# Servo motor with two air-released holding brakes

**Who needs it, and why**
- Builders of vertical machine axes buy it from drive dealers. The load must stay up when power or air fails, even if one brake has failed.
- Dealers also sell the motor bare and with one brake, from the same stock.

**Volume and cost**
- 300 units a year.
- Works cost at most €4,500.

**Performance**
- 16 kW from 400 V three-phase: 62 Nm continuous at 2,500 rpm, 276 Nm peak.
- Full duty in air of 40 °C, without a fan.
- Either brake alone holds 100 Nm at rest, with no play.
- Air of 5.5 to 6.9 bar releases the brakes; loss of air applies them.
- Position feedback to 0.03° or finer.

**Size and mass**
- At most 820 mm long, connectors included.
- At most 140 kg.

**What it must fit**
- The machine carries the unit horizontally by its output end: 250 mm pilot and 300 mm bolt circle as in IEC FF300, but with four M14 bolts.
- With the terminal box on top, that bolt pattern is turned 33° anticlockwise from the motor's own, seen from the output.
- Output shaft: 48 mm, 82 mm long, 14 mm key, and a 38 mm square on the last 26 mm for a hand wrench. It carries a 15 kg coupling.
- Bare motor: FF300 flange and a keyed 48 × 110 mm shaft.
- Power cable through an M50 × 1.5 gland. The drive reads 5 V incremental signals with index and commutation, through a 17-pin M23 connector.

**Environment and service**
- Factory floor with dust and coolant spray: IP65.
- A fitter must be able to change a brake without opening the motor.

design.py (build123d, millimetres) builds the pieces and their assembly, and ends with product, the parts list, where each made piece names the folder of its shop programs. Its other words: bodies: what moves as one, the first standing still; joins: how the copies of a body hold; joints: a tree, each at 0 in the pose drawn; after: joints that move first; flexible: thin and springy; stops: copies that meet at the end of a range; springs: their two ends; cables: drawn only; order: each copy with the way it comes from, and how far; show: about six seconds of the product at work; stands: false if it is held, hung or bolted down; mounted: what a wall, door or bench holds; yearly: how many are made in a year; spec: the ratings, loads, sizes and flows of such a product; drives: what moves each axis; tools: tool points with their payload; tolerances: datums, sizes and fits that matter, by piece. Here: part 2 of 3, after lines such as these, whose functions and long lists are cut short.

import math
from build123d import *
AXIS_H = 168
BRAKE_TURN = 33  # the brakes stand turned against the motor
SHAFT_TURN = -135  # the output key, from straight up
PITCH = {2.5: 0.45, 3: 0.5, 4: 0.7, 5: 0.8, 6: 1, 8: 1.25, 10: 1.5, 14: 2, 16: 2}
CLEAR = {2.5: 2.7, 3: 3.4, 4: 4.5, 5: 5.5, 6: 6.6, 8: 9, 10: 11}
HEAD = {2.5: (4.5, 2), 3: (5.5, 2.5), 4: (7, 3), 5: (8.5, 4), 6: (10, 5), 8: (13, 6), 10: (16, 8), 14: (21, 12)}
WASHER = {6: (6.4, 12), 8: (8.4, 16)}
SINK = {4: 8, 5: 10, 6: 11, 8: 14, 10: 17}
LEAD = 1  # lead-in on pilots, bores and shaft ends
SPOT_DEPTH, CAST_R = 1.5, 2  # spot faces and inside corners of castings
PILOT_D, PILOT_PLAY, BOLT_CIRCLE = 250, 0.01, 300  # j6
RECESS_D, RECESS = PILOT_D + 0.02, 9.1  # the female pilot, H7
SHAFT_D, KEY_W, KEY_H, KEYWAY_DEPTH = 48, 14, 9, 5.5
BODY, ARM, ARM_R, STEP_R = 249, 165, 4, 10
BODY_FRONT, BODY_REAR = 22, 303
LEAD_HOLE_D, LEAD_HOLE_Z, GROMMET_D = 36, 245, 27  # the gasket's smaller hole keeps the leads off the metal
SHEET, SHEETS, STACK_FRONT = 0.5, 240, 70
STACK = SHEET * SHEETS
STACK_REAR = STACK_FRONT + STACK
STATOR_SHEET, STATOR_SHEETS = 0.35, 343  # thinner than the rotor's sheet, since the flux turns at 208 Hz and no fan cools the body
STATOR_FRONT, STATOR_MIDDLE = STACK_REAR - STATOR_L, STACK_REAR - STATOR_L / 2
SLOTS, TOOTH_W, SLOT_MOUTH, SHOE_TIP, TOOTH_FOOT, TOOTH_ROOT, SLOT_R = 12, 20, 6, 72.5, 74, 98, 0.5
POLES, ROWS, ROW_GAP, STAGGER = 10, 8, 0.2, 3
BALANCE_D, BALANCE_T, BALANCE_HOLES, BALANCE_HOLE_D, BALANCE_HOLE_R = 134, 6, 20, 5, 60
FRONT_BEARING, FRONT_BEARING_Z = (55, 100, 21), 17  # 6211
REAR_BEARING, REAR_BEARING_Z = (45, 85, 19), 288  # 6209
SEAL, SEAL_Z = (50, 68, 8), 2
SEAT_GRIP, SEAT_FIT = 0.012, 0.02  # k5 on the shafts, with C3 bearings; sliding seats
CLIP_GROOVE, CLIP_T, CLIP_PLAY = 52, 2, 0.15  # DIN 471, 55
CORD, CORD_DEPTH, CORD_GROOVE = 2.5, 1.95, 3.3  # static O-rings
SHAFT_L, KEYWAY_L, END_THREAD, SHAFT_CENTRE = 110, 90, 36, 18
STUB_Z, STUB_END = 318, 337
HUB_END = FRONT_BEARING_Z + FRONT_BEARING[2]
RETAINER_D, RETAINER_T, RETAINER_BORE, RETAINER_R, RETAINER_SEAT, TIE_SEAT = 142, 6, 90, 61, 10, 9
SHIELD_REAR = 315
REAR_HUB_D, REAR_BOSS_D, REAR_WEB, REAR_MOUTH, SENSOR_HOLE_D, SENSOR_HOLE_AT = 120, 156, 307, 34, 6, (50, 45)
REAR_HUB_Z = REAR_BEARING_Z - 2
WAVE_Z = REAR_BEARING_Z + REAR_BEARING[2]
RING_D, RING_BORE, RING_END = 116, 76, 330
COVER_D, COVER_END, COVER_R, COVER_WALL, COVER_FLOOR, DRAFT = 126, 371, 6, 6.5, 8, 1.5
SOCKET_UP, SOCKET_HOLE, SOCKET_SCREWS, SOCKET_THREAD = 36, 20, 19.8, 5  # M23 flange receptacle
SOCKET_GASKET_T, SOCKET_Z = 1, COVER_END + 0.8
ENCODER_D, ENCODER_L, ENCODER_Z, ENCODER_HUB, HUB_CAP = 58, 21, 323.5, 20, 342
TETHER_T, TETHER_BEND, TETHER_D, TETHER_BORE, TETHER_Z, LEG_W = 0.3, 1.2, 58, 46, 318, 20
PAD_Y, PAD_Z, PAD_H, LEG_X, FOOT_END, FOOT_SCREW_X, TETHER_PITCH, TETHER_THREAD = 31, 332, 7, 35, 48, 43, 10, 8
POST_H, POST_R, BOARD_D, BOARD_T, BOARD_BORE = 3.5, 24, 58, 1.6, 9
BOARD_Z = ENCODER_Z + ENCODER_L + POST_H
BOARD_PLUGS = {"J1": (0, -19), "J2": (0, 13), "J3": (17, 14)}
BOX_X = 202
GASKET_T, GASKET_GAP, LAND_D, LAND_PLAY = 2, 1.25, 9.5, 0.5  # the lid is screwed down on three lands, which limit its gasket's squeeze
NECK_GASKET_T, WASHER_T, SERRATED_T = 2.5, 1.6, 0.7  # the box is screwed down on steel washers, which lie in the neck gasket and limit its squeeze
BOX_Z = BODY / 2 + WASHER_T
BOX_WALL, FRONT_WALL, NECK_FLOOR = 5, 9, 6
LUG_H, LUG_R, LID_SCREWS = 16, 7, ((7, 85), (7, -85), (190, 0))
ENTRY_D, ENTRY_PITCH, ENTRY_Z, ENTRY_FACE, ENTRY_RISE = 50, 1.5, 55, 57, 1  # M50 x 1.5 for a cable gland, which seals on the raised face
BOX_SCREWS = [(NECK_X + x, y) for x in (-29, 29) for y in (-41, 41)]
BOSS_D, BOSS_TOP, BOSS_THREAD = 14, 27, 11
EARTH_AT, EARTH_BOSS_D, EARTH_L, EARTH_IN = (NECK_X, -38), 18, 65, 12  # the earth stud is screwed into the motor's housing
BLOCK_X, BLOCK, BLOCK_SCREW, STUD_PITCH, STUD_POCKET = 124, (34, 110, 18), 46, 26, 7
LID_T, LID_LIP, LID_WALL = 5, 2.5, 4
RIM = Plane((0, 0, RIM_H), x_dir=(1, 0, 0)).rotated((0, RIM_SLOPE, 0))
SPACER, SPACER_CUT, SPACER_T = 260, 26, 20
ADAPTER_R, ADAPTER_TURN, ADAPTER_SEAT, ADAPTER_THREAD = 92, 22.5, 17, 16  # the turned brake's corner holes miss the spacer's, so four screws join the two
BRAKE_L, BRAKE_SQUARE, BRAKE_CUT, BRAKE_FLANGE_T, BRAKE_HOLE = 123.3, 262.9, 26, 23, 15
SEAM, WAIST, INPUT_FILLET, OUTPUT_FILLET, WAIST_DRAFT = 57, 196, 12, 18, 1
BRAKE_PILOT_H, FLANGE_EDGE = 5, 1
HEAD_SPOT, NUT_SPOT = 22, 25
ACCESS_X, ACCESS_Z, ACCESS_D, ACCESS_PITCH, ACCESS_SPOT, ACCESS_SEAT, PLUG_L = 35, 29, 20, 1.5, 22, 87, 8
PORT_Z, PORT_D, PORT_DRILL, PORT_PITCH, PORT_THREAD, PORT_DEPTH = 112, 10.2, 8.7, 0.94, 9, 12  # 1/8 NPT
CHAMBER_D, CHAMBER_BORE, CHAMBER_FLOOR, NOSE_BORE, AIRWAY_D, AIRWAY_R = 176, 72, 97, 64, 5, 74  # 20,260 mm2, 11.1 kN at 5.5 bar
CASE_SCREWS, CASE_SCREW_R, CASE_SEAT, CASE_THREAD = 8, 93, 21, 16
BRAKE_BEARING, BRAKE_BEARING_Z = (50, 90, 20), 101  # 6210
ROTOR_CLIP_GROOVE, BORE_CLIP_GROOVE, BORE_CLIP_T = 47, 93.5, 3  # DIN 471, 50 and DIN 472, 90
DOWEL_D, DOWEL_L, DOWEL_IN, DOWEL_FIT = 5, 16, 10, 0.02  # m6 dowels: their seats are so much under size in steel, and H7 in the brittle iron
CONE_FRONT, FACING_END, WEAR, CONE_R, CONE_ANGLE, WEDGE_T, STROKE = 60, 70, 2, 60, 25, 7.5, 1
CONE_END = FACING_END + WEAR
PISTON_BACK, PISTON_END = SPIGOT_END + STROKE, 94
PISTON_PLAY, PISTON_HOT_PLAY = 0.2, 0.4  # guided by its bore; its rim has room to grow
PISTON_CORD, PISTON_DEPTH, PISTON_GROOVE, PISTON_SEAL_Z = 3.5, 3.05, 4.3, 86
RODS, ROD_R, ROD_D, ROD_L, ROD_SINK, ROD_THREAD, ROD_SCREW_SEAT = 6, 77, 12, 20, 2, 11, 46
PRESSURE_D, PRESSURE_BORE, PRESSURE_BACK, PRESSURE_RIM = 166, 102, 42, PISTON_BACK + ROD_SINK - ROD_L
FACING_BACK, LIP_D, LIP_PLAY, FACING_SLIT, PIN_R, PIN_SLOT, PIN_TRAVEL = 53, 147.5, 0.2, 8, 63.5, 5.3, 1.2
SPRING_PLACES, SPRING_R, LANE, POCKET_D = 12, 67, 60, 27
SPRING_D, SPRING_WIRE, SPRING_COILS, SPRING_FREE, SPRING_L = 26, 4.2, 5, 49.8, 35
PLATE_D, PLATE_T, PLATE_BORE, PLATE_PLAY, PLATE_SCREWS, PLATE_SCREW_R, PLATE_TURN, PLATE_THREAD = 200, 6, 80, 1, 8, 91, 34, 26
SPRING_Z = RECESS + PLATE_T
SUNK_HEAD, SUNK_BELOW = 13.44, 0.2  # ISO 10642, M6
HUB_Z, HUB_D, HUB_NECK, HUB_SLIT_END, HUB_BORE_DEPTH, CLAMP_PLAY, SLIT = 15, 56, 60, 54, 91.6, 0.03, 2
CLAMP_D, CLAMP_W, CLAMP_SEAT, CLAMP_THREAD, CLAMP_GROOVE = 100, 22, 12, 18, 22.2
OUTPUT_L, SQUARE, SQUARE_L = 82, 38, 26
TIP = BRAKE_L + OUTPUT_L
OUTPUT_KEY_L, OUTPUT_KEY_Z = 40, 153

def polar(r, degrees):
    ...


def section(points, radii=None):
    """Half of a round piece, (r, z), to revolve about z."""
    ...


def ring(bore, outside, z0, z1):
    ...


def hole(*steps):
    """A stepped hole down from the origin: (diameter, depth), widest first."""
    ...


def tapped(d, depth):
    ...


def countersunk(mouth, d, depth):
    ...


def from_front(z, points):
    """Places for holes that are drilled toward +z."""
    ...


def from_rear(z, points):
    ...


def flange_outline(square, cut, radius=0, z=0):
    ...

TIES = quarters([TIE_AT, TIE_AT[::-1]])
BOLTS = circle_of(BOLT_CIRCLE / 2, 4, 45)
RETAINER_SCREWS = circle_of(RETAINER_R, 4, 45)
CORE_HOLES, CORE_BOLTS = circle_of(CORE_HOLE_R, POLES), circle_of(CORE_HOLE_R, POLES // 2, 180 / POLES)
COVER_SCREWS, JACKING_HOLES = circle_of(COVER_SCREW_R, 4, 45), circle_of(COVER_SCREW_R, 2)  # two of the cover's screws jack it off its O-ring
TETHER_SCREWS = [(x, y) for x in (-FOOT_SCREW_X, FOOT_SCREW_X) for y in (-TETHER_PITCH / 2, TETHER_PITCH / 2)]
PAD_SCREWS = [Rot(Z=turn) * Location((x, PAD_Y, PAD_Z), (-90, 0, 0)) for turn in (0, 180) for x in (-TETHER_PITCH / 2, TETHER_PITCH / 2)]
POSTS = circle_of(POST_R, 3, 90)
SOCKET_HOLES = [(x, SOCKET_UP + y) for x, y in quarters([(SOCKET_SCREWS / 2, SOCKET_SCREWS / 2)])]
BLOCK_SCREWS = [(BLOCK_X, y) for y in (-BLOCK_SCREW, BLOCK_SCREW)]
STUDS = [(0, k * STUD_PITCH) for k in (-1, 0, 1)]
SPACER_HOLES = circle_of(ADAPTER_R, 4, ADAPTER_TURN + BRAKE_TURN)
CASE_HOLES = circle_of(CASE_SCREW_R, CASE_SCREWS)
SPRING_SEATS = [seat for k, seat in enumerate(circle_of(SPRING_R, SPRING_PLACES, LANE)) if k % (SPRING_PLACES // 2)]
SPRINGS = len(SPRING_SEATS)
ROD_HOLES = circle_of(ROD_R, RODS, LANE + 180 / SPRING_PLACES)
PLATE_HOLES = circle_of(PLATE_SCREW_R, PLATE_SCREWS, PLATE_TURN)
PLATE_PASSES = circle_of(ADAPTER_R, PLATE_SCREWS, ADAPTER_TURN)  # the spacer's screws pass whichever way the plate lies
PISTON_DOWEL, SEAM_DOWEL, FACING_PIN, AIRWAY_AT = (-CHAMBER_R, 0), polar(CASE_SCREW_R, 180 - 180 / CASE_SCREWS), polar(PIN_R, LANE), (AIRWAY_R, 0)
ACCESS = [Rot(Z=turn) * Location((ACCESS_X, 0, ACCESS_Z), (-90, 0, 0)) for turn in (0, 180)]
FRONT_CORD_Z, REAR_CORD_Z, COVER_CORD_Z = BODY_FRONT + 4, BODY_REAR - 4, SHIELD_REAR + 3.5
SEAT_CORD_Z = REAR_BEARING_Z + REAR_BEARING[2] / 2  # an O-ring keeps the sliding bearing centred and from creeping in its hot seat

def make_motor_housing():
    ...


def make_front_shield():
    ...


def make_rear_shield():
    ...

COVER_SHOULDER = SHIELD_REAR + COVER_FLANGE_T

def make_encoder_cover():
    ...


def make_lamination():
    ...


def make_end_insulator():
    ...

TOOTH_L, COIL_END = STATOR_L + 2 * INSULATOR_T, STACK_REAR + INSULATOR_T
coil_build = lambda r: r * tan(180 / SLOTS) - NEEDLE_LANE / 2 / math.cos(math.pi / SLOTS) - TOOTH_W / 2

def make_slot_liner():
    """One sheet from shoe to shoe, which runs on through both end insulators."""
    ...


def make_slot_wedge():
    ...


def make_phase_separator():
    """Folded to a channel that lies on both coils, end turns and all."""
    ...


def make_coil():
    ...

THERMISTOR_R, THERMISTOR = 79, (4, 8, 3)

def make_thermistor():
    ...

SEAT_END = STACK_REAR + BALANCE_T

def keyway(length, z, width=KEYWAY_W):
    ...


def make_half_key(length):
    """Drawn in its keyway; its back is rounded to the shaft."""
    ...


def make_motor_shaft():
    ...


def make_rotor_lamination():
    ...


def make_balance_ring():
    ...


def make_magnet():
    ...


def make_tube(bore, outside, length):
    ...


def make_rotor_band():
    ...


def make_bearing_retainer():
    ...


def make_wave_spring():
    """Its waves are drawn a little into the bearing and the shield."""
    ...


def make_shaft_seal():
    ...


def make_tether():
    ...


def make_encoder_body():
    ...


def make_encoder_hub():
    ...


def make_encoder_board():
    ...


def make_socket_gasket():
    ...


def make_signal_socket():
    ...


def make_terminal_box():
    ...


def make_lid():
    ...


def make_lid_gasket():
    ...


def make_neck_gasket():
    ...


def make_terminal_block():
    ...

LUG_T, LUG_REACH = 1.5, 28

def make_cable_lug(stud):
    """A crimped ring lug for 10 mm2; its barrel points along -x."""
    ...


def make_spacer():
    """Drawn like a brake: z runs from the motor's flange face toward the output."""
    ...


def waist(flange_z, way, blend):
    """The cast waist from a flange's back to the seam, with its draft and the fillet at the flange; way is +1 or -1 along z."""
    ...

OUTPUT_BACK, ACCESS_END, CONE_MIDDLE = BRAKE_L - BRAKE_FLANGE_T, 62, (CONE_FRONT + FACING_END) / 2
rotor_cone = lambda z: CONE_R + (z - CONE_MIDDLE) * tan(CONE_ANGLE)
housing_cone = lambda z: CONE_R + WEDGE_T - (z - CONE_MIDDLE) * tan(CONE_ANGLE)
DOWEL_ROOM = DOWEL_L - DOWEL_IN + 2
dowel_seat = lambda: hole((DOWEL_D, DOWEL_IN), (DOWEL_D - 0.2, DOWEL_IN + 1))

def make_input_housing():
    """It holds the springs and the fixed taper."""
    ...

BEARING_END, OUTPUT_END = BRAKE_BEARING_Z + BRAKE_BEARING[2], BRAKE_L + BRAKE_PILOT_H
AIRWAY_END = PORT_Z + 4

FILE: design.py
def make_output_housing():
    """It holds the air chamber and the bearing."""
    pilot, seat, outer, inner = (PILOT_D - PILOT_PLAY) / 2, BRAKE_BEARING[1] / 2, CHAMBER_D / 2, CHAMBER_BORE / 2
    with BuildPart() as part:
        extrude(flange_outline(BRAKE_SQUARE, BRAKE_CUT, z=OUTPUT_BACK), BRAKE_FLANGE_T)
        chamfer(part.faces().sort_by(Axis.Z)[-1].edges(), FLANGE_EDGE)
        revolve(waist(OUTPUT_BACK, -1, OUTPUT_FILLET))
        revolve(section([(0, BRAKE_L), (pilot, BRAKE_L), (pilot, OUTPUT_END, LEAD), (0, OUTPUT_END)]))
        revolve(section([(0, SEAM), (outer + LEAD, SEAM), (outer, SEAM + LEAD), (outer, CHAMBER_FLOOR), (inner, CHAMBER_FLOOR), (inner, PISTON_BACK, LEAD), (NOSE_BORE / 2, PISTON_BACK),
                         (NOSE_BORE / 2, BRAKE_BEARING_Z), (seat, BRAKE_BEARING_Z), (seat, OUTPUT_END - LEAD), (seat + LEAD, OUTPUT_END), (0, OUTPUT_END)]), mode=Mode.SUBTRACT)
        revolve(ring(0, BORE_CLIP_GROOVE, BEARING_END, BEARING_END + BORE_CLIP_T + CLIP_PLAY), mode=Mode.SUBTRACT)
        with Locations(*from_front(OUTPUT_BACK, BOLTS)):
            add(hole((HEAD_SPOT, SPOT_DEPTH), (BRAKE_HOLE, BRAKE_FLANGE_T)), mode=Mode.SUBTRACT)
        with Locations(*from_front(SEAM, CASE_HOLES)):
            add(tapped(5, CASE_THREAD), mode=Mode.SUBTRACT)
        with Locations(*from_front(CHAMBER_FLOOR, [PISTON_DOWEL]), *from_front(SEAM, [SEAM_DOWEL])):
            add(dowel_seat(), mode=Mode.SUBTRACT)
        with Locations(*from_front(CHAMBER_FLOOR, [AIRWAY_AT])):
            add(hole((AIRWAY_D, AIRWAY_END - CHAMBER_FLOOR)), mode=Mode.SUBTRACT)
        with Locations(Location((BRAKE_SQUARE / 2, 0, PORT_Z), (0, 90, 0))):
            add(hole((PORT_D, PORT_THREAD), (PORT_DRILL, PORT_DEPTH), (AIRWAY_D + 1, BRAKE_SQUARE / 2 - AIRWAY_R + 4)), mode=Mode.SUBTRACT)
    return part.part


CLAMP_GROOVE_Z, brake_seat = (ACCESS_Z - CLAMP_GROOVE / 2, ACCESS_Z + CLAMP_GROOVE / 2), (BRAKE_BEARING[0] + SEAT_GRIP) / 2
ROTOR_SEAT_END = BEARING_END + 4.5  # it ends within the pilot's height, clear of the coupling
ROTOR_HUB = [(HUB_NECK / 2, HUB_Z, LEAD / 2), (HUB_NECK / 2, CONE_FRONT), (rotor_cone(CONE_FRONT), CONE_FRONT)]
ROTOR_OUTPUT = [(rotor_cone(CONE_END), CONE_END), (HUB_NECK / 2, CONE_END), (HUB_NECK / 2, BRAKE_BEARING_Z, LEAD / 2), (brake_seat, BRAKE_BEARING_Z), (brake_seat, ROTOR_SEAT_END - LEAD),
                (SHAFT_D / 2, ROTOR_SEAT_END), (SHAFT_D / 2, TIP, LEAD)]
ROTOR_BORE = [(0, HUB_BORE_DEPTH), ((SHAFT_D + CLAMP_PLAY) / 2, HUB_BORE_DEPTH), ((SHAFT_D + CLAMP_PLAY) / 2, HUB_Z, LEAD)]
ROTOR_PROFILE = [*ROTOR_HUB, *ROTOR_OUTPUT, (0, TIP), *ROTOR_BORE]
CENTRE_D, CENTRE_DEPTH = 8, 10


def make_brake_rotor():
    with BuildPart() as part:
        revolve(section(ROTOR_PROFILE))
        revolve(ring(HUB_D - CLAMP_PLAY, CLAMP_D, *CLAMP_GROOVE_Z), mode=Mode.SUBTRACT)
        revolve(ring(ROTOR_CLIP_GROOVE, HUB_NECK, BEARING_END, BEARING_END + CLIP_T + CLIP_PLAY), mode=Mode.SUBTRACT)
        with Locations((0, 0, HUB_SLIT_END)):
            Box(CLAMP_D, SLIT, HUB_SLIT_END, align=(Align.CENTER, Align.CENTER, Align.MAX), mode=Mode.SUBTRACT)
        extrude(keyway(OUTPUT_KEY_L, OUTPUT_KEY_Z), -KEY_H, mode=Mode.SUBTRACT)
        with BuildSketch(Plane.XY.offset(TIP)):
            Circle(SHAFT_D)
            Rectangle(SQUARE, SQUARE, mode=Mode.SUBTRACT)
        extrude(amount=-SQUARE_L, mode=Mode.SUBTRACT)
        with Locations((0, 0, TIP)):
            add(hole((CENTRE_D, CENTRE_DEPTH)), mode=Mode.SUBTRACT)
    return part.part


def collar_outline():
    with BuildSketch() as sketch:
        Circle(CLAMP_D / 2)
        Circle(HUB_D / 2, mode=Mode.SUBTRACT)
        with Locations((0, SLIT / 2)):
            Rectangle(2 * CLAMP_D, CLAMP_D, align=(Align.CENTER, Align.MAX), mode=Mode.SUBTRACT)
    return sketch.sketch


def make_collar_half():
    """Drawn about the middle of its width. One end takes a screw's head, the other the thread of its mate's screw."""
    with BuildPart() as part:
        extrude(collar_outline(), CLAMP_W / 2, both=True)
        with Locations(Location((ACCESS_X, CLAMP_D / 2, 0), (-90, 0, 0))):
            add(hole((SINK[10], CLAMP_D / 2 - CLAMP_SEAT), (CLEAR[10], CLAMP_D / 2)), mode=Mode.SUBTRACT)
        with Locations((ACCESS_X, CLAMP_SEAT)):
            Box(CLAMP_D, CLAMP_D, SINK[10], align=(Align.MIN, Align.MIN, Align.CENTER), mode=Mode.SUBTRACT)
        with Locations(Location((-ACCESS_X, SLIT / 2, 0), (90, 0, 0))):
            add(tapped(10, CLAMP_THREAD), mode=Mode.SUBTRACT)
    return part.part


piston_out, piston_in = (CHAMBER_D - PISTON_HOT_PLAY) / 2, (CHAMBER_BORE + PISTON_PLAY) / 2
PISTON_GROOVE_Z = (PISTON_SEAL_Z - PISTON_GROOVE / 2, PISTON_SEAL_Z + PISTON_GROOVE / 2)


def make_piston():
    with BuildPart() as part:
        revolve(section([(piston_in, PISTON_BACK), (piston_out, PISTON_BACK), (piston_out, PISTON_END, LEAD), (piston_in, PISTON_END, LEAD)]))
        revolve(ring(CHAMBER_D - 2 * PISTON_DEPTH, CHAMBER_D, *PISTON_GROOVE_Z), mode=Mode.SUBTRACT)
        revolve(ring(CHAMBER_BORE, CHAMBER_BORE + 2 * PISTON_DEPTH, *PISTON_GROOVE_Z), mode=Mode.SUBTRACT)
        with Locations(*from_front(PISTON_BACK, ROD_HOLES)):
            add(hole((ROD_D + 0.2, ROD_SINK)), mode=Mode.SUBTRACT)
        with Locations(*from_front(PISTON_BACK + ROD_SINK, ROD_HOLES)):
            add(tapped(4, ROD_THREAD), mode=Mode.SUBTRACT)
        with Locations((*PISTON_DOWEL, PISTON_END)):
            add(hole((DOWEL_D + 0.5, DOWEL_ROOM)), mode=Mode.SUBTRACT)
    return part.part


def make_push_rod():
    with BuildPart() as part:
        revolve(section([(CLEAR[4] / 2, 0), (ROD_D / 2, 0), (ROD_D / 2, ROD_L, LEAD / 2), (CLEAR[4] / 2, ROD_L)]))
    return part.part


LIP_ROOM, POCKET_FLOOR = LIP_D / 2 + LIP_PLAY, SPRING_Z + SPRING_L


def make_pressure_plate():
    with BuildPart() as part:
        revolve(section([(PRESSURE_BORE / 2, PRESSURE_BACK), (PRESSURE_D / 2, PRESSURE_BACK), (PRESSURE_D / 2, PRESSURE_RIM, LEAD / 2), (LIP_ROOM, PRESSURE_RIM), (LIP_ROOM, FACING_BACK),
                         (PRESSURE_BORE / 2, FACING_BACK)]))
        with Locations(*from_front(PRESSURE_BACK, SPRING_SEATS)):
            add(hole((POCKET_D, POCKET_FLOOR - PRESSURE_BACK)), mode=Mode.SUBTRACT)
        with Locations(*from_front(PRESSURE_BACK, ROD_HOLES)):
            add(hole((SINK[4], ROD_SCREW_SEAT - PRESSURE_BACK), (CLEAR[4], PRESSURE_RIM - PRESSURE_BACK)), mode=Mode.SUBTRACT)
        with Locations(*from_front(PRESSURE_BACK, [FACING_PIN])):
            add(hole((DOWEL_D - DOWEL_FIT, FACING_BACK - PRESSURE_BACK)), mode=Mode.SUBTRACT)
    return part.part


LIP_END = PRESSURE_RIM - LIP_PLAY
FACING_INSIDE = [(rotor_cone(FACING_END), FACING_END), (rotor_cone(CONE_FRONT), CONE_FRONT), (rotor_cone(CONE_FRONT), FACING_BACK)]
FACING_OUTSIDE = [(housing_cone(FACING_END), FACING_END), (housing_cone(CONE_FRONT), CONE_FRONT), (housing_cone(CONE_FRONT), LIP_END), (LIP_D / 2, LIP_END), (LIP_D / 2, FACING_BACK)]


def make_friction_facing():
    with BuildPart() as part:
        revolve(section([*FACING_INSIDE, *FACING_OUTSIDE[::-1]]))
        with BuildSketch(Plane.XY.offset(FACING_BACK)):
            with Locations(polar(PIN_R + PIN_TRAVEL / 2, LANE)):
                SlotCenterToCenter(PIN_TRAVEL, PIN_SLOT, rotation=LANE)
        extrude(amount=DOWEL_ROOM - 1, mode=Mode.SUBTRACT)
        with Locations(Rot(Z=LANE + 180)):
            Box(CHAMBER_D, FACING_SLIT, 2 * BRAKE_L, align=(Align.MIN, Align.CENTER, Align.CENTER), mode=Mode.SUBTRACT)
    return part.part


def make_backing_plate():
    with BuildPart() as part:
        revolve(ring(PLATE_BORE, PLATE_D, 0, PLATE_T))
        with Locations(*from_front(0, PLATE_HOLES)):
            add(countersunk(SUNK_HEAD + 2 * SUNK_BELOW, CLEAR[6], PLATE_T), mode=Mode.SUBTRACT)
        with Locations(*from_front(0, PLATE_PASSES)):
            add(hole((CLEAR[8], PLATE_T)), mode=Mode.SUBTRACT)
    return part.part


def make_brake_spring():
    return make_tube(SPRING_D - 2 * SPRING_WIRE, SPRING_D, SPRING_L)


# ---------------------------------------------------------------- standard parts

def hexagon(flats, z=0):
    with BuildSketch(Plane.XY.offset(z)) as sketch:
        RegularPolygon(flats / 2, 6, major_radius=False)
    return sketch.sketch


def shank(d, length):
    return [(d / 2, 0), (d / 2, -length, min(0.6, 0.12 * d)), (0, -length)]


def make_cap_screw(d, length):
    head, key = HEAD[d]
    with BuildPart() as part:
        revolve(section([(0, d), (head / 2, d, d / 10), (head / 2, 0), *shank(d, length)]))
        extrude(hexagon(key, d), -0.55 * d, mode=Mode.SUBTRACT)
    return part.part


def make_pan_screw(d, length):
    head, high = {3: (5.6, 2.4), 6: (12, 4.6)}[d]
    with BuildPart() as part:
        revolve(section([(0, high), (head / 2, high), (head / 2, 0), *shank(d, length)], {(head / 2, high): 0.55 * high}))
        with Locations(Location((0, 0, high)), Location((0, 0, high), (0, 0, 90))):
            Box(d, d / 5, high, mode=Mode.SUBTRACT)
    return part.part


def make_sunk_screw(length):
    """M6."""
    with BuildPart() as part:
        revolve(section([(0, 0), (SUNK_HEAD / 2, 0), (3, 3 - SUNK_HEAD / 2), *shank(6, length)[1:]]))
        extrude(hexagon(4), -2.6, mode=Mode.SUBTRACT)
    return part.part


def make_stud(d, length):
    with BuildPart() as part:
        revolve(section([(0, 0), (d / 2, 0, 0.6), *shank(d, length)[1:]]))
    return part.part


def make_hexagon_bolt(d, length, flats, high):
    with BuildPart() as part:
        extrude(hexagon(flats), high)
        revolve(section([(0, 0), *shank(d, length)]))
    return part.part


def make_nut(d, flats, high):
    with BuildPart() as part:
        extrude(hexagon(flats), high)
        revolve(section([(d / 2, 0), (flats * 0.6, 0, flats / 10), (flats * 0.6, high, flats / 10), (d / 2, high)]), mode=Mode.INTERSECT)
    return part.part


def make_dowel():
    with BuildPart() as part:
        revolve(section([(0, 0), (DOWEL_D / 2, 0, LEAD / 2), (DOWEL_D / 2, DOWEL_L, LEAD / 2), (0, DOWEL_L)]))
    return part.part


def make_o_ring(bore, cord):
    with BuildPart() as part:
        Torus((bore + cord) / 2, cord / 2)
    return part.part


def raceway(bore, outside, width, play):
    """The inner ring's outside, with the groove that the balls run in."""
    r = bore / 2 + (outside - bore) / 6 + play
    return [(r, width * 0.25 + play), (r - 2, width * 0.4 + play), (r - 2, width * 0.6 - play), (r, width * 0.75 - play)]


def make_inner_ring(bore, outside, width):
    race = raceway(bore, outside, width, 0)
    with BuildPart() as part:
        revolve(section([(bore / 2, 0, 1), (race[0][0], 0), *race, (race[0][0], width), (bore / 2, width, 1)]))
    return part.part


def make_outer_ring(bore, outside, width):
    """Its balls and seals are drawn with it as one ring"""
    race, rim = raceway(bore, outside, width, 0.02), outside / 2 - (outside - bore) / 7
    with BuildPart() as part:
        revolve(section([(race[0][0], 1), (rim, 1), (rim, 0), (outside / 2, 0, 1), (outside / 2, width, 1), (rim, width), (rim, width - 1), (race[0][0], width - 1), *race[::-1]]))
    return part.part


def make_shaft_circlip(groove):
    with BuildPart() as part:
        with BuildSketch():
            Circle(groove / 2 + 4.5)
            with Locations((groove / 2 + 3.5, 5), (groove / 2 + 3.5, -5)):
                Circle(3.5)
                Circle(1.25, mode=Mode.SUBTRACT)
            Circle(groove / 2, mode=Mode.SUBTRACT)
            Rectangle(groove, 3.5, align=(Align.MIN, Align.CENTER), mode=Mode.SUBTRACT)
        extrude(amount=CLIP_T)
    return part.part


def make_bore_circlip():
    with BuildPart() as part:
        with BuildSketch():
            Circle(BORE_CLIP_GROOVE / 2)
            Circle(41, mode=Mode.SUBTRACT)
            with Locations((40.5, 11), (40.5, -11)):
                Circle(4)
                Circle(1.5, mode=Mode.SUBTRACT)
            Rectangle(BORE_CLIP_GROOVE, 15, align=(Align.MIN, Align.CENTER), mode=Mode.SUBTRACT)
        extrude(amount=BORE_CLIP_T)
    return part.part


def make_key():
    with BuildPart() as part:
        extrude(keyway(OUTPUT_KEY_L, 0, KEY_W), -KEY_H)
    return part.part


def make_access_plug():
    with BuildPart() as part:
        revolve(section([(0, 0), (ACCESS_D / 2, 0, 0.5), (ACCESS_D / 2, -PLUG_L, 1), (0, -PLUG_L)]))
        extrude(hexagon(10), -5, mode=Mode.SUBTRACT)
    return part.part


NIPPLE_L, VALVE_D, VALVE_OUT, VALVE_TOP, VALVE_END = 13, 18, 23, 30, -26


def make_nipple():
    with BuildPart() as part:
        revolve(section([(2.5, -7), (PORT_D / 2, -7, 0.5), (PORT_D / 2, NIPPLE_L + 6, 0.5), (2.5, NIPPLE_L + 6)]))
        extrude(hexagon(14, NIPPLE_L - 6), 6)
        revolve(ring(0, 5, -7, NIPPLE_L + 6), mode=Mode.SUBTRACT)
    return part.part


def make_exhaust_valve():
    """Supply at the top, silencer at the bottom, the brake's port toward -x."""
    with BuildPart() as part:
        revolve(section([(0, VALVE_END), (7, VALVE_END, 1), (7, -18), (VALVE_D / 2, -18, 1), (VALVE_D / 2, 16, 1), (7.5, 16), (7.5, VALVE_TOP), (0, VALVE_TOP)]))
        extrude(hexagon(19, -16), 8)
        extrude(hexagon(17, 20), 6)
        with Locations(Location((NIPPLE_L - VALVE_OUT, 0, 0), (0, -90, 0))):
            Cylinder(7.5, 8, align=(Align.CENTER, Align.CENTER, Align.MAX))
            add(hole((PORT_D, 7), (5, 12)), mode=Mode.SUBTRACT)
        with Locations((0, 0, VALVE_TOP)):
            add(hole((PORT_D, 8), (5, VALVE_TOP)), mode=Mode.SUBTRACT)
    return part.part


def make_push_in_fitting():
    with BuildPart() as part:
        revolve(section([(2.5, -7), (PORT_D / 2, -7, 0.5), (PORT_D / 2, 0), (6, 0), (6, 14), (7, 14), (7, 27, 1), (5, 27), (5, 30), (7, 30), (7, 33, 0.7), (4, 33), (4, 16), (2.5, 16)]))
        extrude(hexagon(15, 3), 9)
        revolve(ring(0, 5, -7, 16), mode=Mode.SUBTRACT)
    return part.part


# ---------------------------------------------------------------- places

MOTOR = Plane((0, 0, AXIS_H), x_dir=(0, 1, 0), z_dir=(1, 0, 0)).location
OUTWARD = Plane((0, 0, AXIS_H), x_dir=(0, -1, 0), z_dir=(-1, 0, 0)).location
BRAKES = [OUTWARD * Pos(Z=SPACER_T + k * BRAKE_L) * Rot(Z=BRAKE_TURN + turn) for k, turn in enumerate((180, 0))]
ROTORS = [OUTWARD * Pos(Z=SPACER_T + k * BRAKE_L) * Rot(Z=SHAFT_TURN) for k in range(2)]
BOX = Pos(BOX_X, 0, AXIS_H + BOX_Z)
LID = BOX * RIM.location * Pos(Z=GASKET_GAP)
TERMINALS = [BOX * Pos(BLOCK_X, y, BOSS_TOP) for _, y in STUDS]
TEETH = [MOTOR * Rot(Z=360 * k / SLOTS) for k in range(SLOTS)]
SLOT_PLACES = [tooth * Pos(Z=STATOR_MIDDLE) * Rot(Z=180 / SLOTS) for tooth in TEETH]  # every second one lies between two phases
EARTH = BOX * Pos(*EARTH_AT, BOSS_TOP)
PORT = BRAKES[0] * Location((BRAKE_SQUARE / 2, 0, PORT_Z), (0, 90, 0))
VALVE = BRAKES[0] * Location((BRAKE_SQUARE / 2 + VALVE_OUT, 0, PORT_Z), (90, 0, 0))
NUT_H, FLANGE_WASHER_T, SEALING_T, EARTH_SERRATED_T = 6.8, 3, 1, 0.8
EARTH_NUT_END = EARTH_SERRATED_T + NUT_H
LUG_Z = BLOCK[2] + WASHER_T + NUT_H
SENSED = (1, 3, 5)
SENSORS = [TEETH[k] * Pos(THERMISTOR_R, 0, COIL_END + coil_build(THERMISTOR_R)) * Rot(Y=-180 / SLOTS) for k in SENSED]


def on(frame, places):
    return [frame * place for place in places]


def each_brake(places):
    return [brake * place for brake in BRAKES for place in places]


if __name__ == "__main__":
    def copies(piece, places):
        return [place * piece for place in places]

    assembly = Compound(children=[
        MOTOR * make_motor_housing(),  # Motor housing-1
        MOTOR * make_front_shield(),  # Front shield-1
        MOTOR * make_rear_shield(),  # Rear shield-1
        MOTOR * make_encoder_cover(),  # Encoder cover-1
        *copies(make_lamination(), [MOTOR * Pos(Z=STATOR_FRONT + k * STATOR_SHEET) for k in range(STATOR_SHEETS)]),  # Lamination
        *copies(make_end_insulator(), [MOTOR * Pos(Z=STATOR_FRONT) * Rot(X=180), MOTOR * Pos(Z=STACK_REAR)]),  # End insulator
        *copies(make_slot_liner(), SLOT_PLACES),  # Slot liner
        *copies(make_slot_wedge(), SLOT_PLACES),  # Slot wedge
        *copies(make_phase_separator(), SLOT_PLACES[1::2]),  # Phase separator
        *copies(make_coil(), [tooth * Pos(Z=STATOR_MIDDLE) for tooth in TEETH]),  # Coil
        *copies(make_thermistor(), SENSORS),  # Thermistor
        MOTOR * make_motor_shaft(),  # Motor shaft-1
        MOTOR * Pos(Z=-SHAFT_L / 2) * make_half_key(KEYWAY_L),  # Long half key-1
        *copies(make_rotor_lamination(), [MOTOR * Pos(Z=STACK_FRONT + k * SHEET) for k in range(SHEETS)]),  # Rotor lamination
        *copies(make_balance_ring(), [MOTOR * Pos(Z=z) * Rot(Y=180) for z in (STACK_FRONT, SEAT_END)]),  # Balance ring
        *copies(make_cap_screw(6, 140), on(MOTOR, from_front(STACK_FRONT - BALANCE_T, CORE_BOLTS))),  # Core bolt
        *copies(make_nut(6, 10, 5.2), on(MOTOR, from_rear(SEAT_END, CORE_BOLTS))),  # Core nut
        *copies(make_magnet(), [MOTOR * Pos(Z=STACK_FRONT + (row + 0.5) * STACK / ROWS) * Rot(Z=360 * k / POLES + (2 * row // ROWS - 0.5) * STAGGER) for k in range(POLES) for row in range(ROWS)]),  # Magnet
        MOTOR * Pos(Z=STACK_FRONT) * make_rotor_band(),  # Rotor band-1
        MOTOR * Pos(Z=FRONT_BEARING_Z) * make_inner_ring(*FRONT_BEARING),  # Front bearing inner ring-1
        MOTOR * Pos(Z=FRONT_BEARING_Z) * make_outer_ring(*FRONT_BEARING),  # Front bearing outer ring-1
        MOTOR * Pos(Z=REAR_BEARING_Z) * make_inner_ring(*REAR_BEARING),  # Rear bearing inner ring-1
        MOTOR * Pos(Z=REAR_BEARING_Z) * make_outer_ring(*REAR_BEARING),  # Rear bearing outer ring-1

        MOTOR * Pos(Z=HUB_END) * make_bearing_retainer(),  # Bearing retainer-1
        MOTOR * Pos(Z=WAVE_Z) * make_wave_spring(),  # Wave spring-1
        MOTOR * Pos(Z=SEAL_Z) * make_shaft_seal(),  # Shaft seal-1
        MOTOR * Pos(Z=FRONT_BEARING_Z - CLIP_T) * make_shaft_circlip(CLIP_GROOVE),  # Shaft circlip-1
        MOTOR * Pos(Z=FRONT_CORD_Z) * make_o_ring(220, CORD),  # Front O-ring-1
        MOTOR * Pos(Z=REAR_CORD_Z) * make_o_ring(216, CORD),  # Rear O-ring-1
        MOTOR * Pos(Z=COVER_CORD_Z) * make_o_ring(112, CORD),  # Cover O-ring-1
        MOTOR * Pos(Z=SEAT_CORD_Z) * make_o_ring(84, CORD),  # Seat O-ring-1
        *copies(make_tube(6.2, 10, SEALING_T), on(MOTOR, from_front(RETAINER_SEAT, RETAINER_SCREWS))),  # Sealing washer
        *copies(make_cap_screw(6, 35), on(MOTOR, from_front(RETAINER_SEAT - SEALING_T, RETAINER_SCREWS))),  # Retainer screw
        *copies(make_cap_screw(8, 30), on(MOTOR, from_front(TIE_SEAT, TIES) + from_rear(SHIELD_REAR, TIES))),  # Shield screw
        MOTOR * Pos(*polar(*SENSOR_HOLE_AT), REAR_HUB_Z - 3) * make_tube(4.5, SENSOR_HOLE_D + 0.2, RING_END - REAR_HUB_Z + 6),  # Lead sleeve-1
        MOTOR * make_tether(),  # Tether-1
        MOTOR * Pos(Z=ENCODER_Z) * make_encoder_body(),  # Encoder body-1
        MOTOR * Pos(Z=STUB_Z) * make_encoder_hub(),  # Encoder hub-1
        MOTOR * Pos(Z=HUB_CAP) * make_cap_screw(4, 14),  # Encoder screw-1
        *copies(make_pan_screw(3, 6), on(MOTOR, [screw * Pos(Z=TETHER_T) for screw in PAD_SCREWS] + from_rear(RING_END + TETHER_T, TETHER_SCREWS))),  # Tether screw
        MOTOR * Pos(Z=BOARD_Z) * make_encoder_board(),  # Encoder board-1
        *copies(make_cap_screw(2.5, 6), on(MOTOR, from_rear(BOARD_Z + BOARD_T, POSTS))),  # Board screw
        *copies(make_cap_screw(5, 16), on(MOTOR, from_rear(COVER_SHOULDER - SPOT_DEPTH, COVER_SCREWS))),  # Cover screw
        MOTOR * Pos(0, SOCKET_UP, (COVER_END + SOCKET_Z) / 2) * make_socket_gasket(),  # Socket gasket-1
        MOTOR * Pos(0, SOCKET_UP, SOCKET_Z) * make_signal_socket(),  # Signal socket-1
        *copies(make_cap_screw(2.5, 8), on(MOTOR, from_rear(SOCKET_Z + 3, SOCKET_HOLES))),  # Socket screw
        BOX * Pos(Z=-(NECK_GASKET_T + WASHER_T) / 2) * make_neck_gasket(),  # Neck gasket-1
        *copies(make_tube(*WASHER[6], WASHER_T), on(BOX, from_rear(-WASHER_T, BOX_SCREWS))),  # Neck washer
        BOX * Pos(*EARTH_AT, -WASHER_T) * make_tube(*WASHER[8], WASHER_T),  # Stud washer-1
        BOX * make_terminal_box(),  # Terminal box-1
        *copies(make_tube(6.4, 11, SERRATED_T), on(BOX, from_rear(NECK_FLOOR - SPOT_DEPTH, BOX_SCREWS)) + on(LID, from_rear(LID_T, LID_SCREWS))),  # Serrated washer
        *copies(make_cap_screw(6, 20), on(BOX, from_rear(NECK_FLOOR - SPOT_DEPTH + SERRATED_T, BOX_SCREWS))),  # Box screw
        BOX * Pos(BLOCK_X, 0, BOSS_TOP) * make_terminal_block(),  # Terminal block-1
        *copies(make_cap_screw(6, 25), on(BOX, from_rear(BOSS_TOP + BLOCK[2], BLOCK_SCREWS))),  # Block screw
        *copies(make_hexagon_bolt(8, 35, 13, 5.3), [at * Pos(Z=STUD_POCKET) * Rot(X=180) for at in TERMINALS]),  # Terminal stud
        *copies(make_nut(8, 13, NUT_H), [at * Pos(Z=z) for z in (BLOCK[2] + WASHER_T, LUG_Z + LUG_T + WASHER_T) for at in TERMINALS]),  # Terminal nut
        *copies(make_cable_lug(8), [at * Pos(Z=LUG_Z) for at in TERMINALS]),  # Phase lug
        *copies(make_tube(*WASHER[8], WASHER_T), [at * Pos(Z=z) for z in (BLOCK[2], LUG_Z + LUG_T) for at in TERMINALS]),  # Terminal washer
        BOX * Pos(*EARTH_AT, EARTH_L - EARTH_IN - WASHER_T) * make_stud(8, EARTH_L),  # Earth stud-1
        EARTH * make_tube(8.4, 15, EARTH_SERRATED_T),  # Earth lock washer-1
        *copies(make_tube(*WASHER[8], WASHER_T), [EARTH * Pos(Z=EARTH_NUT_END + k * WASHER_T) for k in range(2)]),  # Earth washer
        *copies(make_nut(8, 13, NUT_H), [EARTH * Pos(Z=z) for z in (EARTH_SERRATED_T, EARTH_NUT_END + 2 * WASHER_T)]),  # Earth nut
        LID * Pos(Z=-(GASKET_T + GASKET_GAP) / 2) * make_lid_gasket(),  # Lid gasket-1
        LID * make_lid(),  # Lid-1
        *copies(make_pan_screw(6, 20), on(LID, from_rear(LID_T + SERRATED_T, LID_SCREWS))),  # Lid screw
        OUTWARD * make_spacer(),  # Spacer-1
        *copies(make_tube(17, 30, FLANGE_WASHER_T), on(MOTOR, from_rear(BODY_FRONT, BOLTS))),  # Flange washer
        *copies(make_hexagon_bolt(16, 45, 24, 10), on(MOTOR, from_rear(BODY_FRONT + FLANGE_WASHER_T, BOLTS))),  # Flange bolt
        *copies(make_cap_screw(8, 30), on(OUTWARD, from_front(ADAPTER_SEAT, SPACER_HOLES))),  # Spacer screw
        *copies(make_input_housing(), BRAKES),  # Input housing
        *copies(make_output_housing(), BRAKES),  # Output housing
        *copies(make_cap_screw(5, 50), each_brake(from_front(CASE_SEAT, CASE_HOLES))),  # Housing screw
        *copies(make_brake_rotor(), ROTORS),  # Brake rotor
        ROTORS[0] * Pos(Z=OUTPUT_KEY_Z) * make_half_key(OUTPUT_KEY_L),  # Short half key-1
        *copies(make_shaft_circlip(ROTOR_CLIP_GROOVE), [rotor * Pos(Z=BEARING_END) for rotor in ROTORS]),  # Rotor circlip
        *copies(make_collar_half(), each_brake([Pos(Z=ACCESS_Z) * Rot(Z=turn) for turn in (0, 180)])),  # Collar half
        *copies(make_cap_screw(10, 25), each_brake([side * Pos(Z=CLAMP_SEAT) for side in ACCESS])),  # Collar screw
        *copies(make_access_plug(), each_brake([side * Pos(Z=ACCESS_SEAT - 1) for side in ACCESS])),  # Access plug
        *copies(make_inner_ring(*BRAKE_BEARING), each_brake([Pos(Z=BRAKE_BEARING_Z)])),  # Brake bearing inner ring
        *copies(make_outer_ring(*BRAKE_BEARING), each_brake([Pos(Z=BRAKE_BEARING_Z)])),  # Brake bearing outer ring
        *copies(make_bore_circlip(), each_brake([Pos(Z=BEARING_END)])),  # Bore circlip
        *copies(make_dowel(), each_brake([Pos(*PISTON_DOWEL, CHAMBER_FLOOR + DOWEL_IN - DOWEL_L), Pos(*SEAM_DOWEL, SEAM + DOWEL_IN - DOWEL_L)])),  # Housing dowel
        *copies(make_piston(), BRAKES),  # Piston
        *copies(make_o_ring(170, PISTON_CORD), each_brake([Pos(Z=PISTON_SEAL_Z)])),  # Outer piston O-ring
        *copies(make_o_ring(71, PISTON_CORD), each_brake([Pos(Z=PISTON_SEAL_Z)])),  # Inner piston O-ring
        *copies(make_push_rod(), each_brake(from_rear(PRESSURE_RIM, ROD_HOLES))),  # Push rod
        *copies(make_friction_facing(), BRAKES),  # Friction facing
        *copies(make_pressure_plate(), BRAKES),  # Pressure plate
        *copies(make_dowel(), each_brake([Pos(*FACING_PIN, FACING_BACK - DOWEL_IN)])),  # Facing pin
        *copies(make_cap_screw(4, 40), each_brake(from_front(ROD_SCREW_SEAT, ROD_HOLES))),  # Rod screw
        *copies(make_backing_plate(), each_brake([Pos(Z=RECESS)])),  # Backing plate
        *copies(make_sunk_screw(30), each_brake(from_front(RECESS + SUNK_BELOW, PLATE_HOLES))),  # Plate screw
        *copies(make_brake_spring(), each_brake(from_rear(SPRING_Z, SPRING_SEATS))),  # Brake spring
        *copies(make_cap_screw(14, 60), on(BRAKES[0], from_front(OUTPUT_BACK + SPOT_DEPTH, BOLTS))),  # Brake bolt
        *copies(make_nut(14, 21, 12.8), on(BRAKES[0], from_rear(BRAKE_L + BRAKE_FLANGE_T - SPOT_DEPTH, BOLTS))),  # Brake nut
        ROTORS[1] * Pos(Z=OUTPUT_KEY_Z) * make_key(),  # Output key-1
        PORT * make_nipple(),  # Nipple-1
        VALVE * make_exhaust_valve(),  # Exhaust valve-1
        VALVE * Pos(Z=VALVE_TOP) * make_push_in_fitting(),  # Push-in fitting-1
    ])


# ---------------------------------------------------------------- product

def at(frame, *point):
    return [round(v, 3) for v in (frame * Pos(*point)).position]


def way(frame, *direction):
    return [round(v, 4) for v in (frame * Pos(*direction)).position - frame.position]


def named(piece, count, first=1):
    return [f"{piece}-{k}" for k in range(first, first + count)]


def of_brake(piece, count, brake):
    return named(piece, count, (brake - 1) * count + 1)


def made(folder, material, finish):
    return {"folder": folder, "material": material, "finish": finish}


def bought(name, material, finish, grams=None, **more):
    return {"bought": name, "material": material, "finish": finish, **({"grams": grams} if grams else {}), **more}


def standard(name, finish="blackened steel"):
    return {"bought": name, "finish": finish}


def thread(male, d, pitch, start, end):
    return {"male": male, "d": d, "pitch": pitch, "from": list(start), "to": list(end)}


def put(copies, source, travel):
    return {"put": [copies] if isinstance(copies, str) else copies, "from": source, "travel": travel}


def wound(copy):
    return {"put": [copy], "in_place": "wound"}


def cable(d, finish, *points):
    return {"d": d, "finish": finish, "through": [["frame", *point] for point in points]}


FRONT, REAR, UP, DOWN = [-1, 0, 0], [1, 0, 0], [0, 0, 1], [0, 0, -1]
BLACK, IRON, BRIGHT = "#34353c paint", "#2e3038 paint", "aluminium"
LAMINATIONS, CORE_SHEETS, MAGNETS = named("Lamination", STATOR_SHEETS), named("Rotor lamination", SHEETS), named("Magnet", POLES * ROWS)


def brake_steps(k):
    frame = BRAKES[k - 1]
    return [
        {"group": f"piston {k}", "steps": [{"put": [f"Piston-{k}"]}, put(f"Outer piston O-ring-{k}", FRONT, 20), put(f"Inner piston O-ring-{k}", FRONT, 20)]},
        {"group": f"brake rotor {k}", "steps": [
            {"put": [f"Brake rotor-{k}"]}, *[put(copy, way(frame * side, 0, 0, 1), 50) for piece in ("Collar half", "Collar screw") for copy, side in zip(of_brake(piece, 2, k), ACCESS)],
            *([put("Short half key-1", way(ROTORS[0], 0, 1, 0), 20)] if k == 1 else [])]},
        {"group": f"pressure plate {k}", "steps": [{"put": [f"Pressure plate-{k}"]}, put(f"Facing pin-{k}", FRONT, 20), put(f"Friction facing-{k}", FRONT, 20)]},
        {"group": f"brake {k}", "steps": [
            {"put": [f"Output housing-{k}"]}, put(of_brake("Housing dowel", 2, k), REAR, 60), put(f"@piston {k}", REAR, 50),
            put([f"Brake bearing outer ring-{k}", f"Brake bearing inner ring-{k}"], FRONT, 40), put(f"Bore circlip-{k}", FRONT, 20),
            put(f"@brake rotor {k}", REAR, 170), put(f"Rotor circlip-{k}", FRONT, 100),
            put(f"Input housing-{k}", REAR, 70), put(of_brake("Housing screw", CASE_SCREWS, k), REAR, 80),
            put(of_brake("Push rod", RODS, k), REAR, 90), put(f"@pressure plate {k}", REAR, 80), put(of_brake("Rod screw", RODS, k), REAR, 100),
            put(of_brake("Brake spring", SPRINGS, k), REAR, 60), put(f"Backing plate-{k}", REAR, 30), put(of_brake("Plate screw", PLATE_SCREWS, k), REAR, 50),
            *([put("Spacer-1", REAR, 30), put(named("Spacer screw", 4), REAR, 50)] if k == 1 else [])]},
        put(f"@brake {k}", FRONT, 130),
        *([put(named("Flange washer", 4), REAR, 20), put(named("Flange bolt", 4), REAR, 60)] if k == 1 else
          [{"put": [f"{piece}-{n + 1}"], "path": [[along, 0, 0], way(BRAKES[0], x / 2, y / 2, 0)]} for piece, along in (("Brake bolt", 62.5), ("Brake nut", -25)) for n, (x, y) in enumerate(BOLTS)]),
        *[put(plug, way(frame * side, 0, 0, 1), 60) for plug, side in zip(of_brake("Access plug", 2, k), ACCESS)]]


def coil_end(tooth, r, side=0):
    return at(TEETH[tooth % SLOTS], r, side, COIL_END + coil_build(r))


def jumper(a, b, r, lift):
    """A sleeved link from coil a round to coil b, behind the end turns."""
    arc = [[at(MOTOR, *polar(r, 360 / SLOTS * (a + (b - a) * k / n)), COIL_END + lift)] for n in [2 * abs(b - a)] for k in range(1, n)]
    return cable(3.5, "#b5651d plastic", [coil_end(a, r), REAR], *arc, [coil_end(b, r), FRONT])


def phase_lead(k, finish):
    """From the coils on either side of the top, and the top one, through the neck to a lug."""
    tooth, side = ((5, -1), (3, 0), (1, 1))[k]
    return cable(6, finish, [coil_end(tooth, 86), REAR], *([[at(MOTOR, 48 * side, 62, LEAD_HOLE_Z + 2)]] if side else []),
                 [at(MOTOR, 9 * side, BODY / 2 - (16 if side else 14), LEAD_HOLE_Z), UP], [at(BOX, LEAD_HOLE_Z - BOX_X, 9 * side, 18), UP],
                 [at(TERMINALS[k], -LUG_REACH, 0, LUG_Z + 4), REAR])


board_plug = lambda name, aside, row=0: at(MOTOR, BOARD_PLUGS[name][0] + aside, BOARD_PLUGS[name][1] + row, BOARD_Z + BOARD_T + 4)
behind_coil = lambda tooth, lift: at(TEETH[tooth], THERMISTOR_R - 6, 0, COIL_END + lift)
sensor_hole = lambda z, aside: at(MOTOR * Pos(X=aside), *polar(*SENSOR_HOLE_AT), z)

product = {
    "name": "Servo motor with two stacked air-released brakes",
    "yearly": 300,
    "pieces": {
        "Motor housing": made("motor_housing", "aluminium 6063-T6", BLACK),
        "Front shield": made("front_shield", "aluminium 6061-T6", BRIGHT),
        "Rear shield": made("rear_shield", "aluminium 6061-T6", BRIGHT),
        "Encoder cover": made("encoder_cover", "aluminium A356", BLACK),
        "Lamination": made("lamination", "electrical steel M270-35A", "steel"),
        "End insulator": made("end_insulator", "PPS-GF40", "#8a5a2b plastic"),
        "Motor shaft": made("motor_shaft", "steel C45", "steel"),
        "Long half key": made("long_half_key", "steel C45", "steel"),
        "Short half key": made("short_half_key", "steel C45", "steel"),
        "Rotor lamination": made("rotor_lamination", "electrical steel M400-50A", "steel"),
        "Balance ring": made("balance_ring", "aluminium 6061-T6", BRIGHT),
        "Bearing retainer": made("bearing_retainer", "mild steel S235", "zinc steel"),
        "Tether": {**made("tether", "stainless spring steel 301", "stainless steel"), "flexible": True},
        "Encoder board": made("encoder_board", "FR4", "green plastic"),
        "Terminal box": {**made("terminal_box", "aluminium A356", BLACK), "threads": [thread(False, ENTRY_D, ENTRY_PITCH, (-ENTRY_RISE, 0, ENTRY_Z), (FRONT_WALL, 0, ENTRY_Z))]},
        "Lid": made("lid", "aluminium A356", BLACK),
        "Lid gasket": made("lid_gasket", "foam", "black rubber"),
        "Neck gasket": made("neck_gasket", "foam", "black rubber"),
        "Terminal block": made("terminal_block", "phenolic laminate", "#6b3f22 plastic"),
        "Spacer": made("spacer", "aluminium 6061-T6", BRIGHT),
        "Input housing": {**made("input_housing", "cast iron", IRON),
                          "threads": [thread(False, ACCESS_D, ACCESS_PITCH, at(side, 0, 0, ACCESS_SEAT), at(side, 0, 0, ACCESS_END + 8)) for side in ACCESS]},
        "Output housing": {**made("output_housing", "cast iron", IRON),
                           "threads": [thread(False, PORT_D, PORT_PITCH, (BRAKE_SQUARE / 2, 0, PORT_Z), (BRAKE_SQUARE / 2 - PORT_THREAD, 0, PORT_Z))]},
        "Brake rotor": made("brake_rotor", "alloy steel 42CrMo4", "steel"),
        "Collar half": made("collar_half", "steel C45", "blackened steel"),
        "Piston": made("piston", "aluminium 6061-T6", BRIGHT),
        "Push rod": made("push_rod", "free-cutting steel 11SMnPb30", "blackened steel"),
        "Pressure plate": made("pressure_plate", "steel C45", "blackened steel"),
        "Friction facing": made("friction_facing", "bakelite", "#5a4a3a plastic"),
        "Backing plate": made("backing_plate", "structural steel S355", "zinc steel"),
        "Brake spring": made("brake_spring", "spring steel", "steel"),
        "Slot liner": bought("aramid slot paper 0.4, class H", "aramid paper", "#e8dcb0 plastic", 5, flexible=True),
        "Phase separator": bought("aramid phase paper 0.4, class H", "aramid paper", "#e8dcb0 plastic", 3, flexible=True),
        "Slot wedge": bought("slot wedge profile 14 x 2.5, class H", "glass epoxy", "#b9b36a plastic", 7),
        "Coil": bought("enamelled copper winding wire 1.4, grade 2, four in hand, 17 turns, 400 V 43 A", "copper", "copper", 305),
        "Thermistor": bought("PTC thermistor 150 C, DIN 44081", "ceramic", "blue plastic", 1),
        "Magnet": bought("NdFeB N38UH arc magnet 38 x 6 x 14.8, epoxy coated", "NdFeB", "dark grey paint", 23),
        "Rotor band": bought("aramid roving in epoxy", "aramid", "#c9a83c plastic", 35, flexible=True),
        **{f"{place} bearing {part} ring": bought(name, "bearing steel 100Cr6", "steel", round(grams * share))
           for place, name, grams in (("Front", "ball bearing 6211-2Z C3 55 x 100 x 21", 610), ("Rear", "ball bearing 6209-2Z C3 45 x 85 x 19", 420), ("Brake", "ball bearing 6210-2RS C3 50 x 90 x 20", 460))
           for part, share in (("inner", 0.33), ("outer", 0.67))},
        "Wave spring": bought("wave spring washer for an 85 bore, 400 N", "spring steel", "blackened steel", 9, flexible=True),
        "Shaft seal": bought("shaft seal DIN 3760 A 50 x 68 x 8", "rubber FKM", "black rubber", 25),
        "Shaft circlip": bought("circlip DIN 471 55 x 2", "spring steel", "blackened steel", 11, flexible=True),
        "Rotor circlip": bought("circlip DIN 471 50 x 2", "spring steel", "blackened steel", 10, flexible=True),
        "Bore circlip": bought("circlip DIN 472 90 x 3", "spring steel", "blackened steel", 31, flexible=True),
        **{name: {"bought": f"ORING {size}", "material": "rubber FKM"} for name, size in (
            ("Seat O-ring", "84x2.5"), ("Front O-ring", "220x2.5"), ("Rear O-ring", "216x2.5"), ("Cover O-ring", "112x2.5"))},
        **{name: {"bought": f"ORING {size}", "material": "rubber NBR"} for name, size in (("Outer piston O-ring", "170x3.5"), ("Inner piston O-ring", "71x3.5"))},
        "Encoder body": bought("optical encoder module, 4096 lines, index and UVW, 5 V, 120 C, 12 hollow shaft", "aluminium", BRIGHT, 110, threads=[
            *[thread(False, 3, PITCH[3], *[at(Pos(Z=-ENCODER_Z) * screw, 0, 0, z) for z in (0, -TETHER_THREAD)]) for screw in PAD_SCREWS],
            *[thread(False, 2.5, PITCH[2.5], (x, y, ENCODER_L + POST_H), (x, y, ENCODER_L + POST_H - 7)) for x, y in POSTS]]),
        "Encoder hub": bought("optical encoder module, 4096 lines, index and UVW, 5 V, 120 C, 12 hollow shaft", "stainless steel 303", "stainless steel", 40),
        "Signal socket": bought("M23 flange receptacle, 17 pins, keyed", "zinc", "nickel", 45),
        "Socket gasket": bought("flat gasket 26 x 26 x 1 for an M23 flange receptacle", "rubber FKM", "black rubber", 1),
        "Lead sleeve": bought("silicone sleeving 4.5 x 0.85, class H", "silicone", "white rubber", 1),
        "Sealing washer": bought("sealing ring DIN 7603 A 6 x 10 x 1", "copper", "copper", 0.5),
        "Serrated washer": bought("serrated lock washer DIN 6798 A 6.4", "spring steel", "zinc steel", 0.4),
        "Earth lock washer": bought("serrated lock washer DIN 6798 A 8.4", "spring steel", "zinc steel", 0.8),
        "Phase lug": bought("ring lug 10 mm2 M8, 70 A", "copper", "tin", 8),
        "Output key": bought("parallel key DIN 6885 A 14 x 9 x 40", "steel C45", "steel", 37),
        "Access plug": bought("socket plug DIN 906 M20 x 1.5", "steel", "blackened steel", 16, threads=[thread(True, ACCESS_D, ACCESS_PITCH, (0, 0, 0), (0, 0, -PLUG_L))]),
        "Nipple": bought("hexagon nipple 1/8 NPT", "brass", "brass", 16, threads=[
            thread(True, PORT_D, PORT_PITCH, (0, 0, 0), (0, 0, -7)), thread(True, PORT_D, PORT_PITCH, (0, 0, NIPPLE_L), (0, 0, NIPPLE_L + 6))]),
        "Exhaust valve": bought("quick-exhaust valve 1/8 NPT with silencer, 10 bar", "aluminium", "black paint", 35, threads=[
            thread(False, PORT_D, PORT_PITCH, (NIPPLE_L - VALVE_OUT, 0, 0), (NIPPLE_L - VALVE_OUT + 7, 0, 0)), thread(False, PORT_D, PORT_PITCH, (0, 0, VALVE_TOP), (0, 0, VALVE_TOP - 8))]),
        "Push-in fitting": bought("push-in fitting 1/8 NPT for 8 tube", "brass", "nickel", 22, threads=[thread(True, PORT_D, PORT_PITCH, (0, 0, 0), (0, 0, -7))]),
        "Retainer screw": standard("ISO4762 M6x35"),
        "Shield screw": standard("ISO4762 M8x30"),
        "Encoder screw": standard("ISO4762 M4x14"),
        "Tether screw": standard("ISO7045 M3x6", "zinc steel"),
        "Board screw": standard("ISO4762 M2.5x6", "zinc steel"),
        "Cover screw": standard("ISO4762 M5x16"),
        "Socket screw": standard("ISO4762 M2.5x8", "zinc steel"),
        "Box screw": standard("ISO4762 M6x20", "zinc steel"),
        "Neck washer": standard("ISO7089 M6", "zinc steel"),
        "Stud washer": standard("ISO7089 M8", "zinc steel"),
        "Block screw": standard("ISO4762 M6x25", "zinc steel"),
        "Terminal stud": standard("ISO4017 M8x35", "brass"),
        "Terminal nut": standard("ISO4032 M8", "brass"),
        "Terminal washer": standard("ISO7089 M8", "brass"),
        "Earth stud": standard(f"ROD M8x{EARTH_L}", "brass"),
        "Earth washer": standard("ISO7089 M8", "brass"),
        "Earth nut": standard("ISO4032 M8", "brass"),
        "Lid screw": standard("ISO7045 M6x20", "zinc steel"),
        "Flange washer": standard("ISO7089 M16"),
        "Flange bolt": standard("ISO4017 M16x45"),
        "Core bolt": standard("ISO4762 M6x140"),
        "Core nut": standard("ISO4032 M6"),
        "Spacer screw": standard("ISO4762 M8x30"),
        "Housing screw": standard("ISO4762 M5x50"),
        "Collar screw": standard("ISO4762 M10x25"),
        "Plate screw": standard("ISO10642 M6x30"),
        "Rod screw": standard("ISO4762 M4x40"),
        "Brake bolt": standard("ISO4762 M14x60"),
        "Brake nut": standard("ISO4032 M14"),
        "Housing dowel": standard("ISO2338 5x16", "steel"),
        "Facing pin": standard("ISO2338 5x16", "steel"),
    },
    "bodies": {
        "frame": ["Motor housing-1"],
        "shaft": ["Motor shaft-1", *CORE_SHEETS, *named("Balance ring", 2), *named("Core bolt", 5), *named("Core nut", 5), *MAGNETS, "Rotor band-1", "Front bearing inner ring-1", "Rear bearing inner ring-1",
                  "Shaft circlip-1", "Encoder hub-1", "Encoder screw-1", "Long half key-1", "Short half key-1", *named("Brake rotor", 2), *named("Rotor circlip", 2), *named("Collar half", 4),
                  *named("Collar screw", 4), *named("Brake bearing inner ring", 2), "Output key-1"],
        **{f"piston {k}": [*[f"{piece}-{k}" for piece in ("Piston", "Outer piston O-ring", "Inner piston O-ring", "Pressure plate", "Facing pin", "Friction facing")],
                           *of_brake("Push rod", RODS, k), *of_brake("Rod screw", RODS, k)] for k in (1, 2)},
    },
    # Screws inside the motor and the brakes, the earth stud and the plugs are set in thread sealant; the brakes' seams and flanges are closed with flange sealant
    "joins": [
        *[[sheet, "Motor housing-1", "press"] for sheet in LAMINATIONS],  # bonded to one stack and shrunk in together
        ["End insulator-1", LAMINATIONS[0], "glue"], ["End insulator-2", LAMINATIONS[-1], "glue"],
        *[[f"{piece}-{k}", f"Slot liner-{k}", "glue"] for k in range(1, SLOTS + 1) for piece in ("Coil", "Slot wedge")],  # the whole winding is soaked in resin
        *[[liner, "End insulator-1", "glue"] for liner in named("Slot liner", SLOTS)],
        *[[f"Phase separator-{k}", f"Coil-{2 * k}", "glue"] for k in range(1, SLOTS // 2 + 1)],
        *[[f"Thermistor-{k + 1}", f"Coil-{tooth + 1}", "glue"] for k, tooth in enumerate(SENSED)],
        *[[part, "Motor shaft-1", "press"] for part in (*CORE_SHEETS, "Front bearing inner ring-1", "Rear bearing inner ring-1")],  # warmed and shrunk on
        *[[magnet, CORE_SHEETS[(2 * (k % ROWS) + 1) * SHEETS // (2 * ROWS)], "glue"] for k, magnet in enumerate(MAGNETS)],
        ["Rotor band-1", "Magnet-1", "tie"],  # wound wet over all the magnets and cured
        ["Shaft seal-1", "Front shield-1", "press"], ["Lead sleeve-1", "Rear shield-1", "press"],
        ["Shaft circlip-1", "Motor shaft-1", "snap"], ["Brake rotor-1", "Motor shaft-1", "clamp"], ["Brake rotor-2", "Brake rotor-1", "clamp"],
        *[join for k in (1, 2) for join in (
            *[[half, f"Brake rotor-{k}", "clamp"] for half in of_brake("Collar half", 2, k)], [f"Brake bearing inner ring-{k}", f"Brake rotor-{k}", "press"],
            [f"Rotor circlip-{k}", f"Brake rotor-{k}", "snap"], [f"Bore circlip-{k}", f"Output housing-{k}", "snap"], [f"Facing pin-{k}", f"Pressure plate-{k}", "press"],
            *[[dowel, f"Output housing-{k}", "press"] for dowel in of_brake("Housing dowel", 2, k)])],
        ["Long half key-1", "Motor shaft-1", "press"], ["Short half key-1", "Brake rotor-1", "press"], ["Output key-1", "Brake rotor-2", "press"],
    ],
    "joints": [
        {"name": "shaft", "type": "hinge", "on": "frame", "moves": "shaft", "at": at(MOTOR, 0, 0, 0), "axis": FRONT, "after": {"brake 1": STROKE, "brake 2": STROKE}},
        *[{"name": f"brake {k}", "type": "slide", "on": "frame", "moves": f"piston {k}", "at": at(BRAKES[k - 1], 0, 0, PISTON_SEAL_Z), "axis": REAR, "range": [0, STROKE]} for k in (1, 2)],
    ],
    "stops": [stop for k in (1, 2) for stop in (
        {"joint": f"brake {k}", "at": 0, "between": [f"Friction facing-{k}", f"Input housing-{k}"]},
        {"joint": f"brake {k}", "at": STROKE, "between": [f"Piston-{k}", f"Input housing-{k}"]})],
    "springs": [{"copy": spring, "from": ["frame", at(BRAKES[k - 1], *seat, SPRING_Z)], "to": [f"piston {k}", at(BRAKES[k - 1], *seat, POCKET_FLOOR)]}
                for k in (1, 2) for spring, seat in zip(of_brake("Brake spring", SPRINGS, k), SPRING_SEATS)],
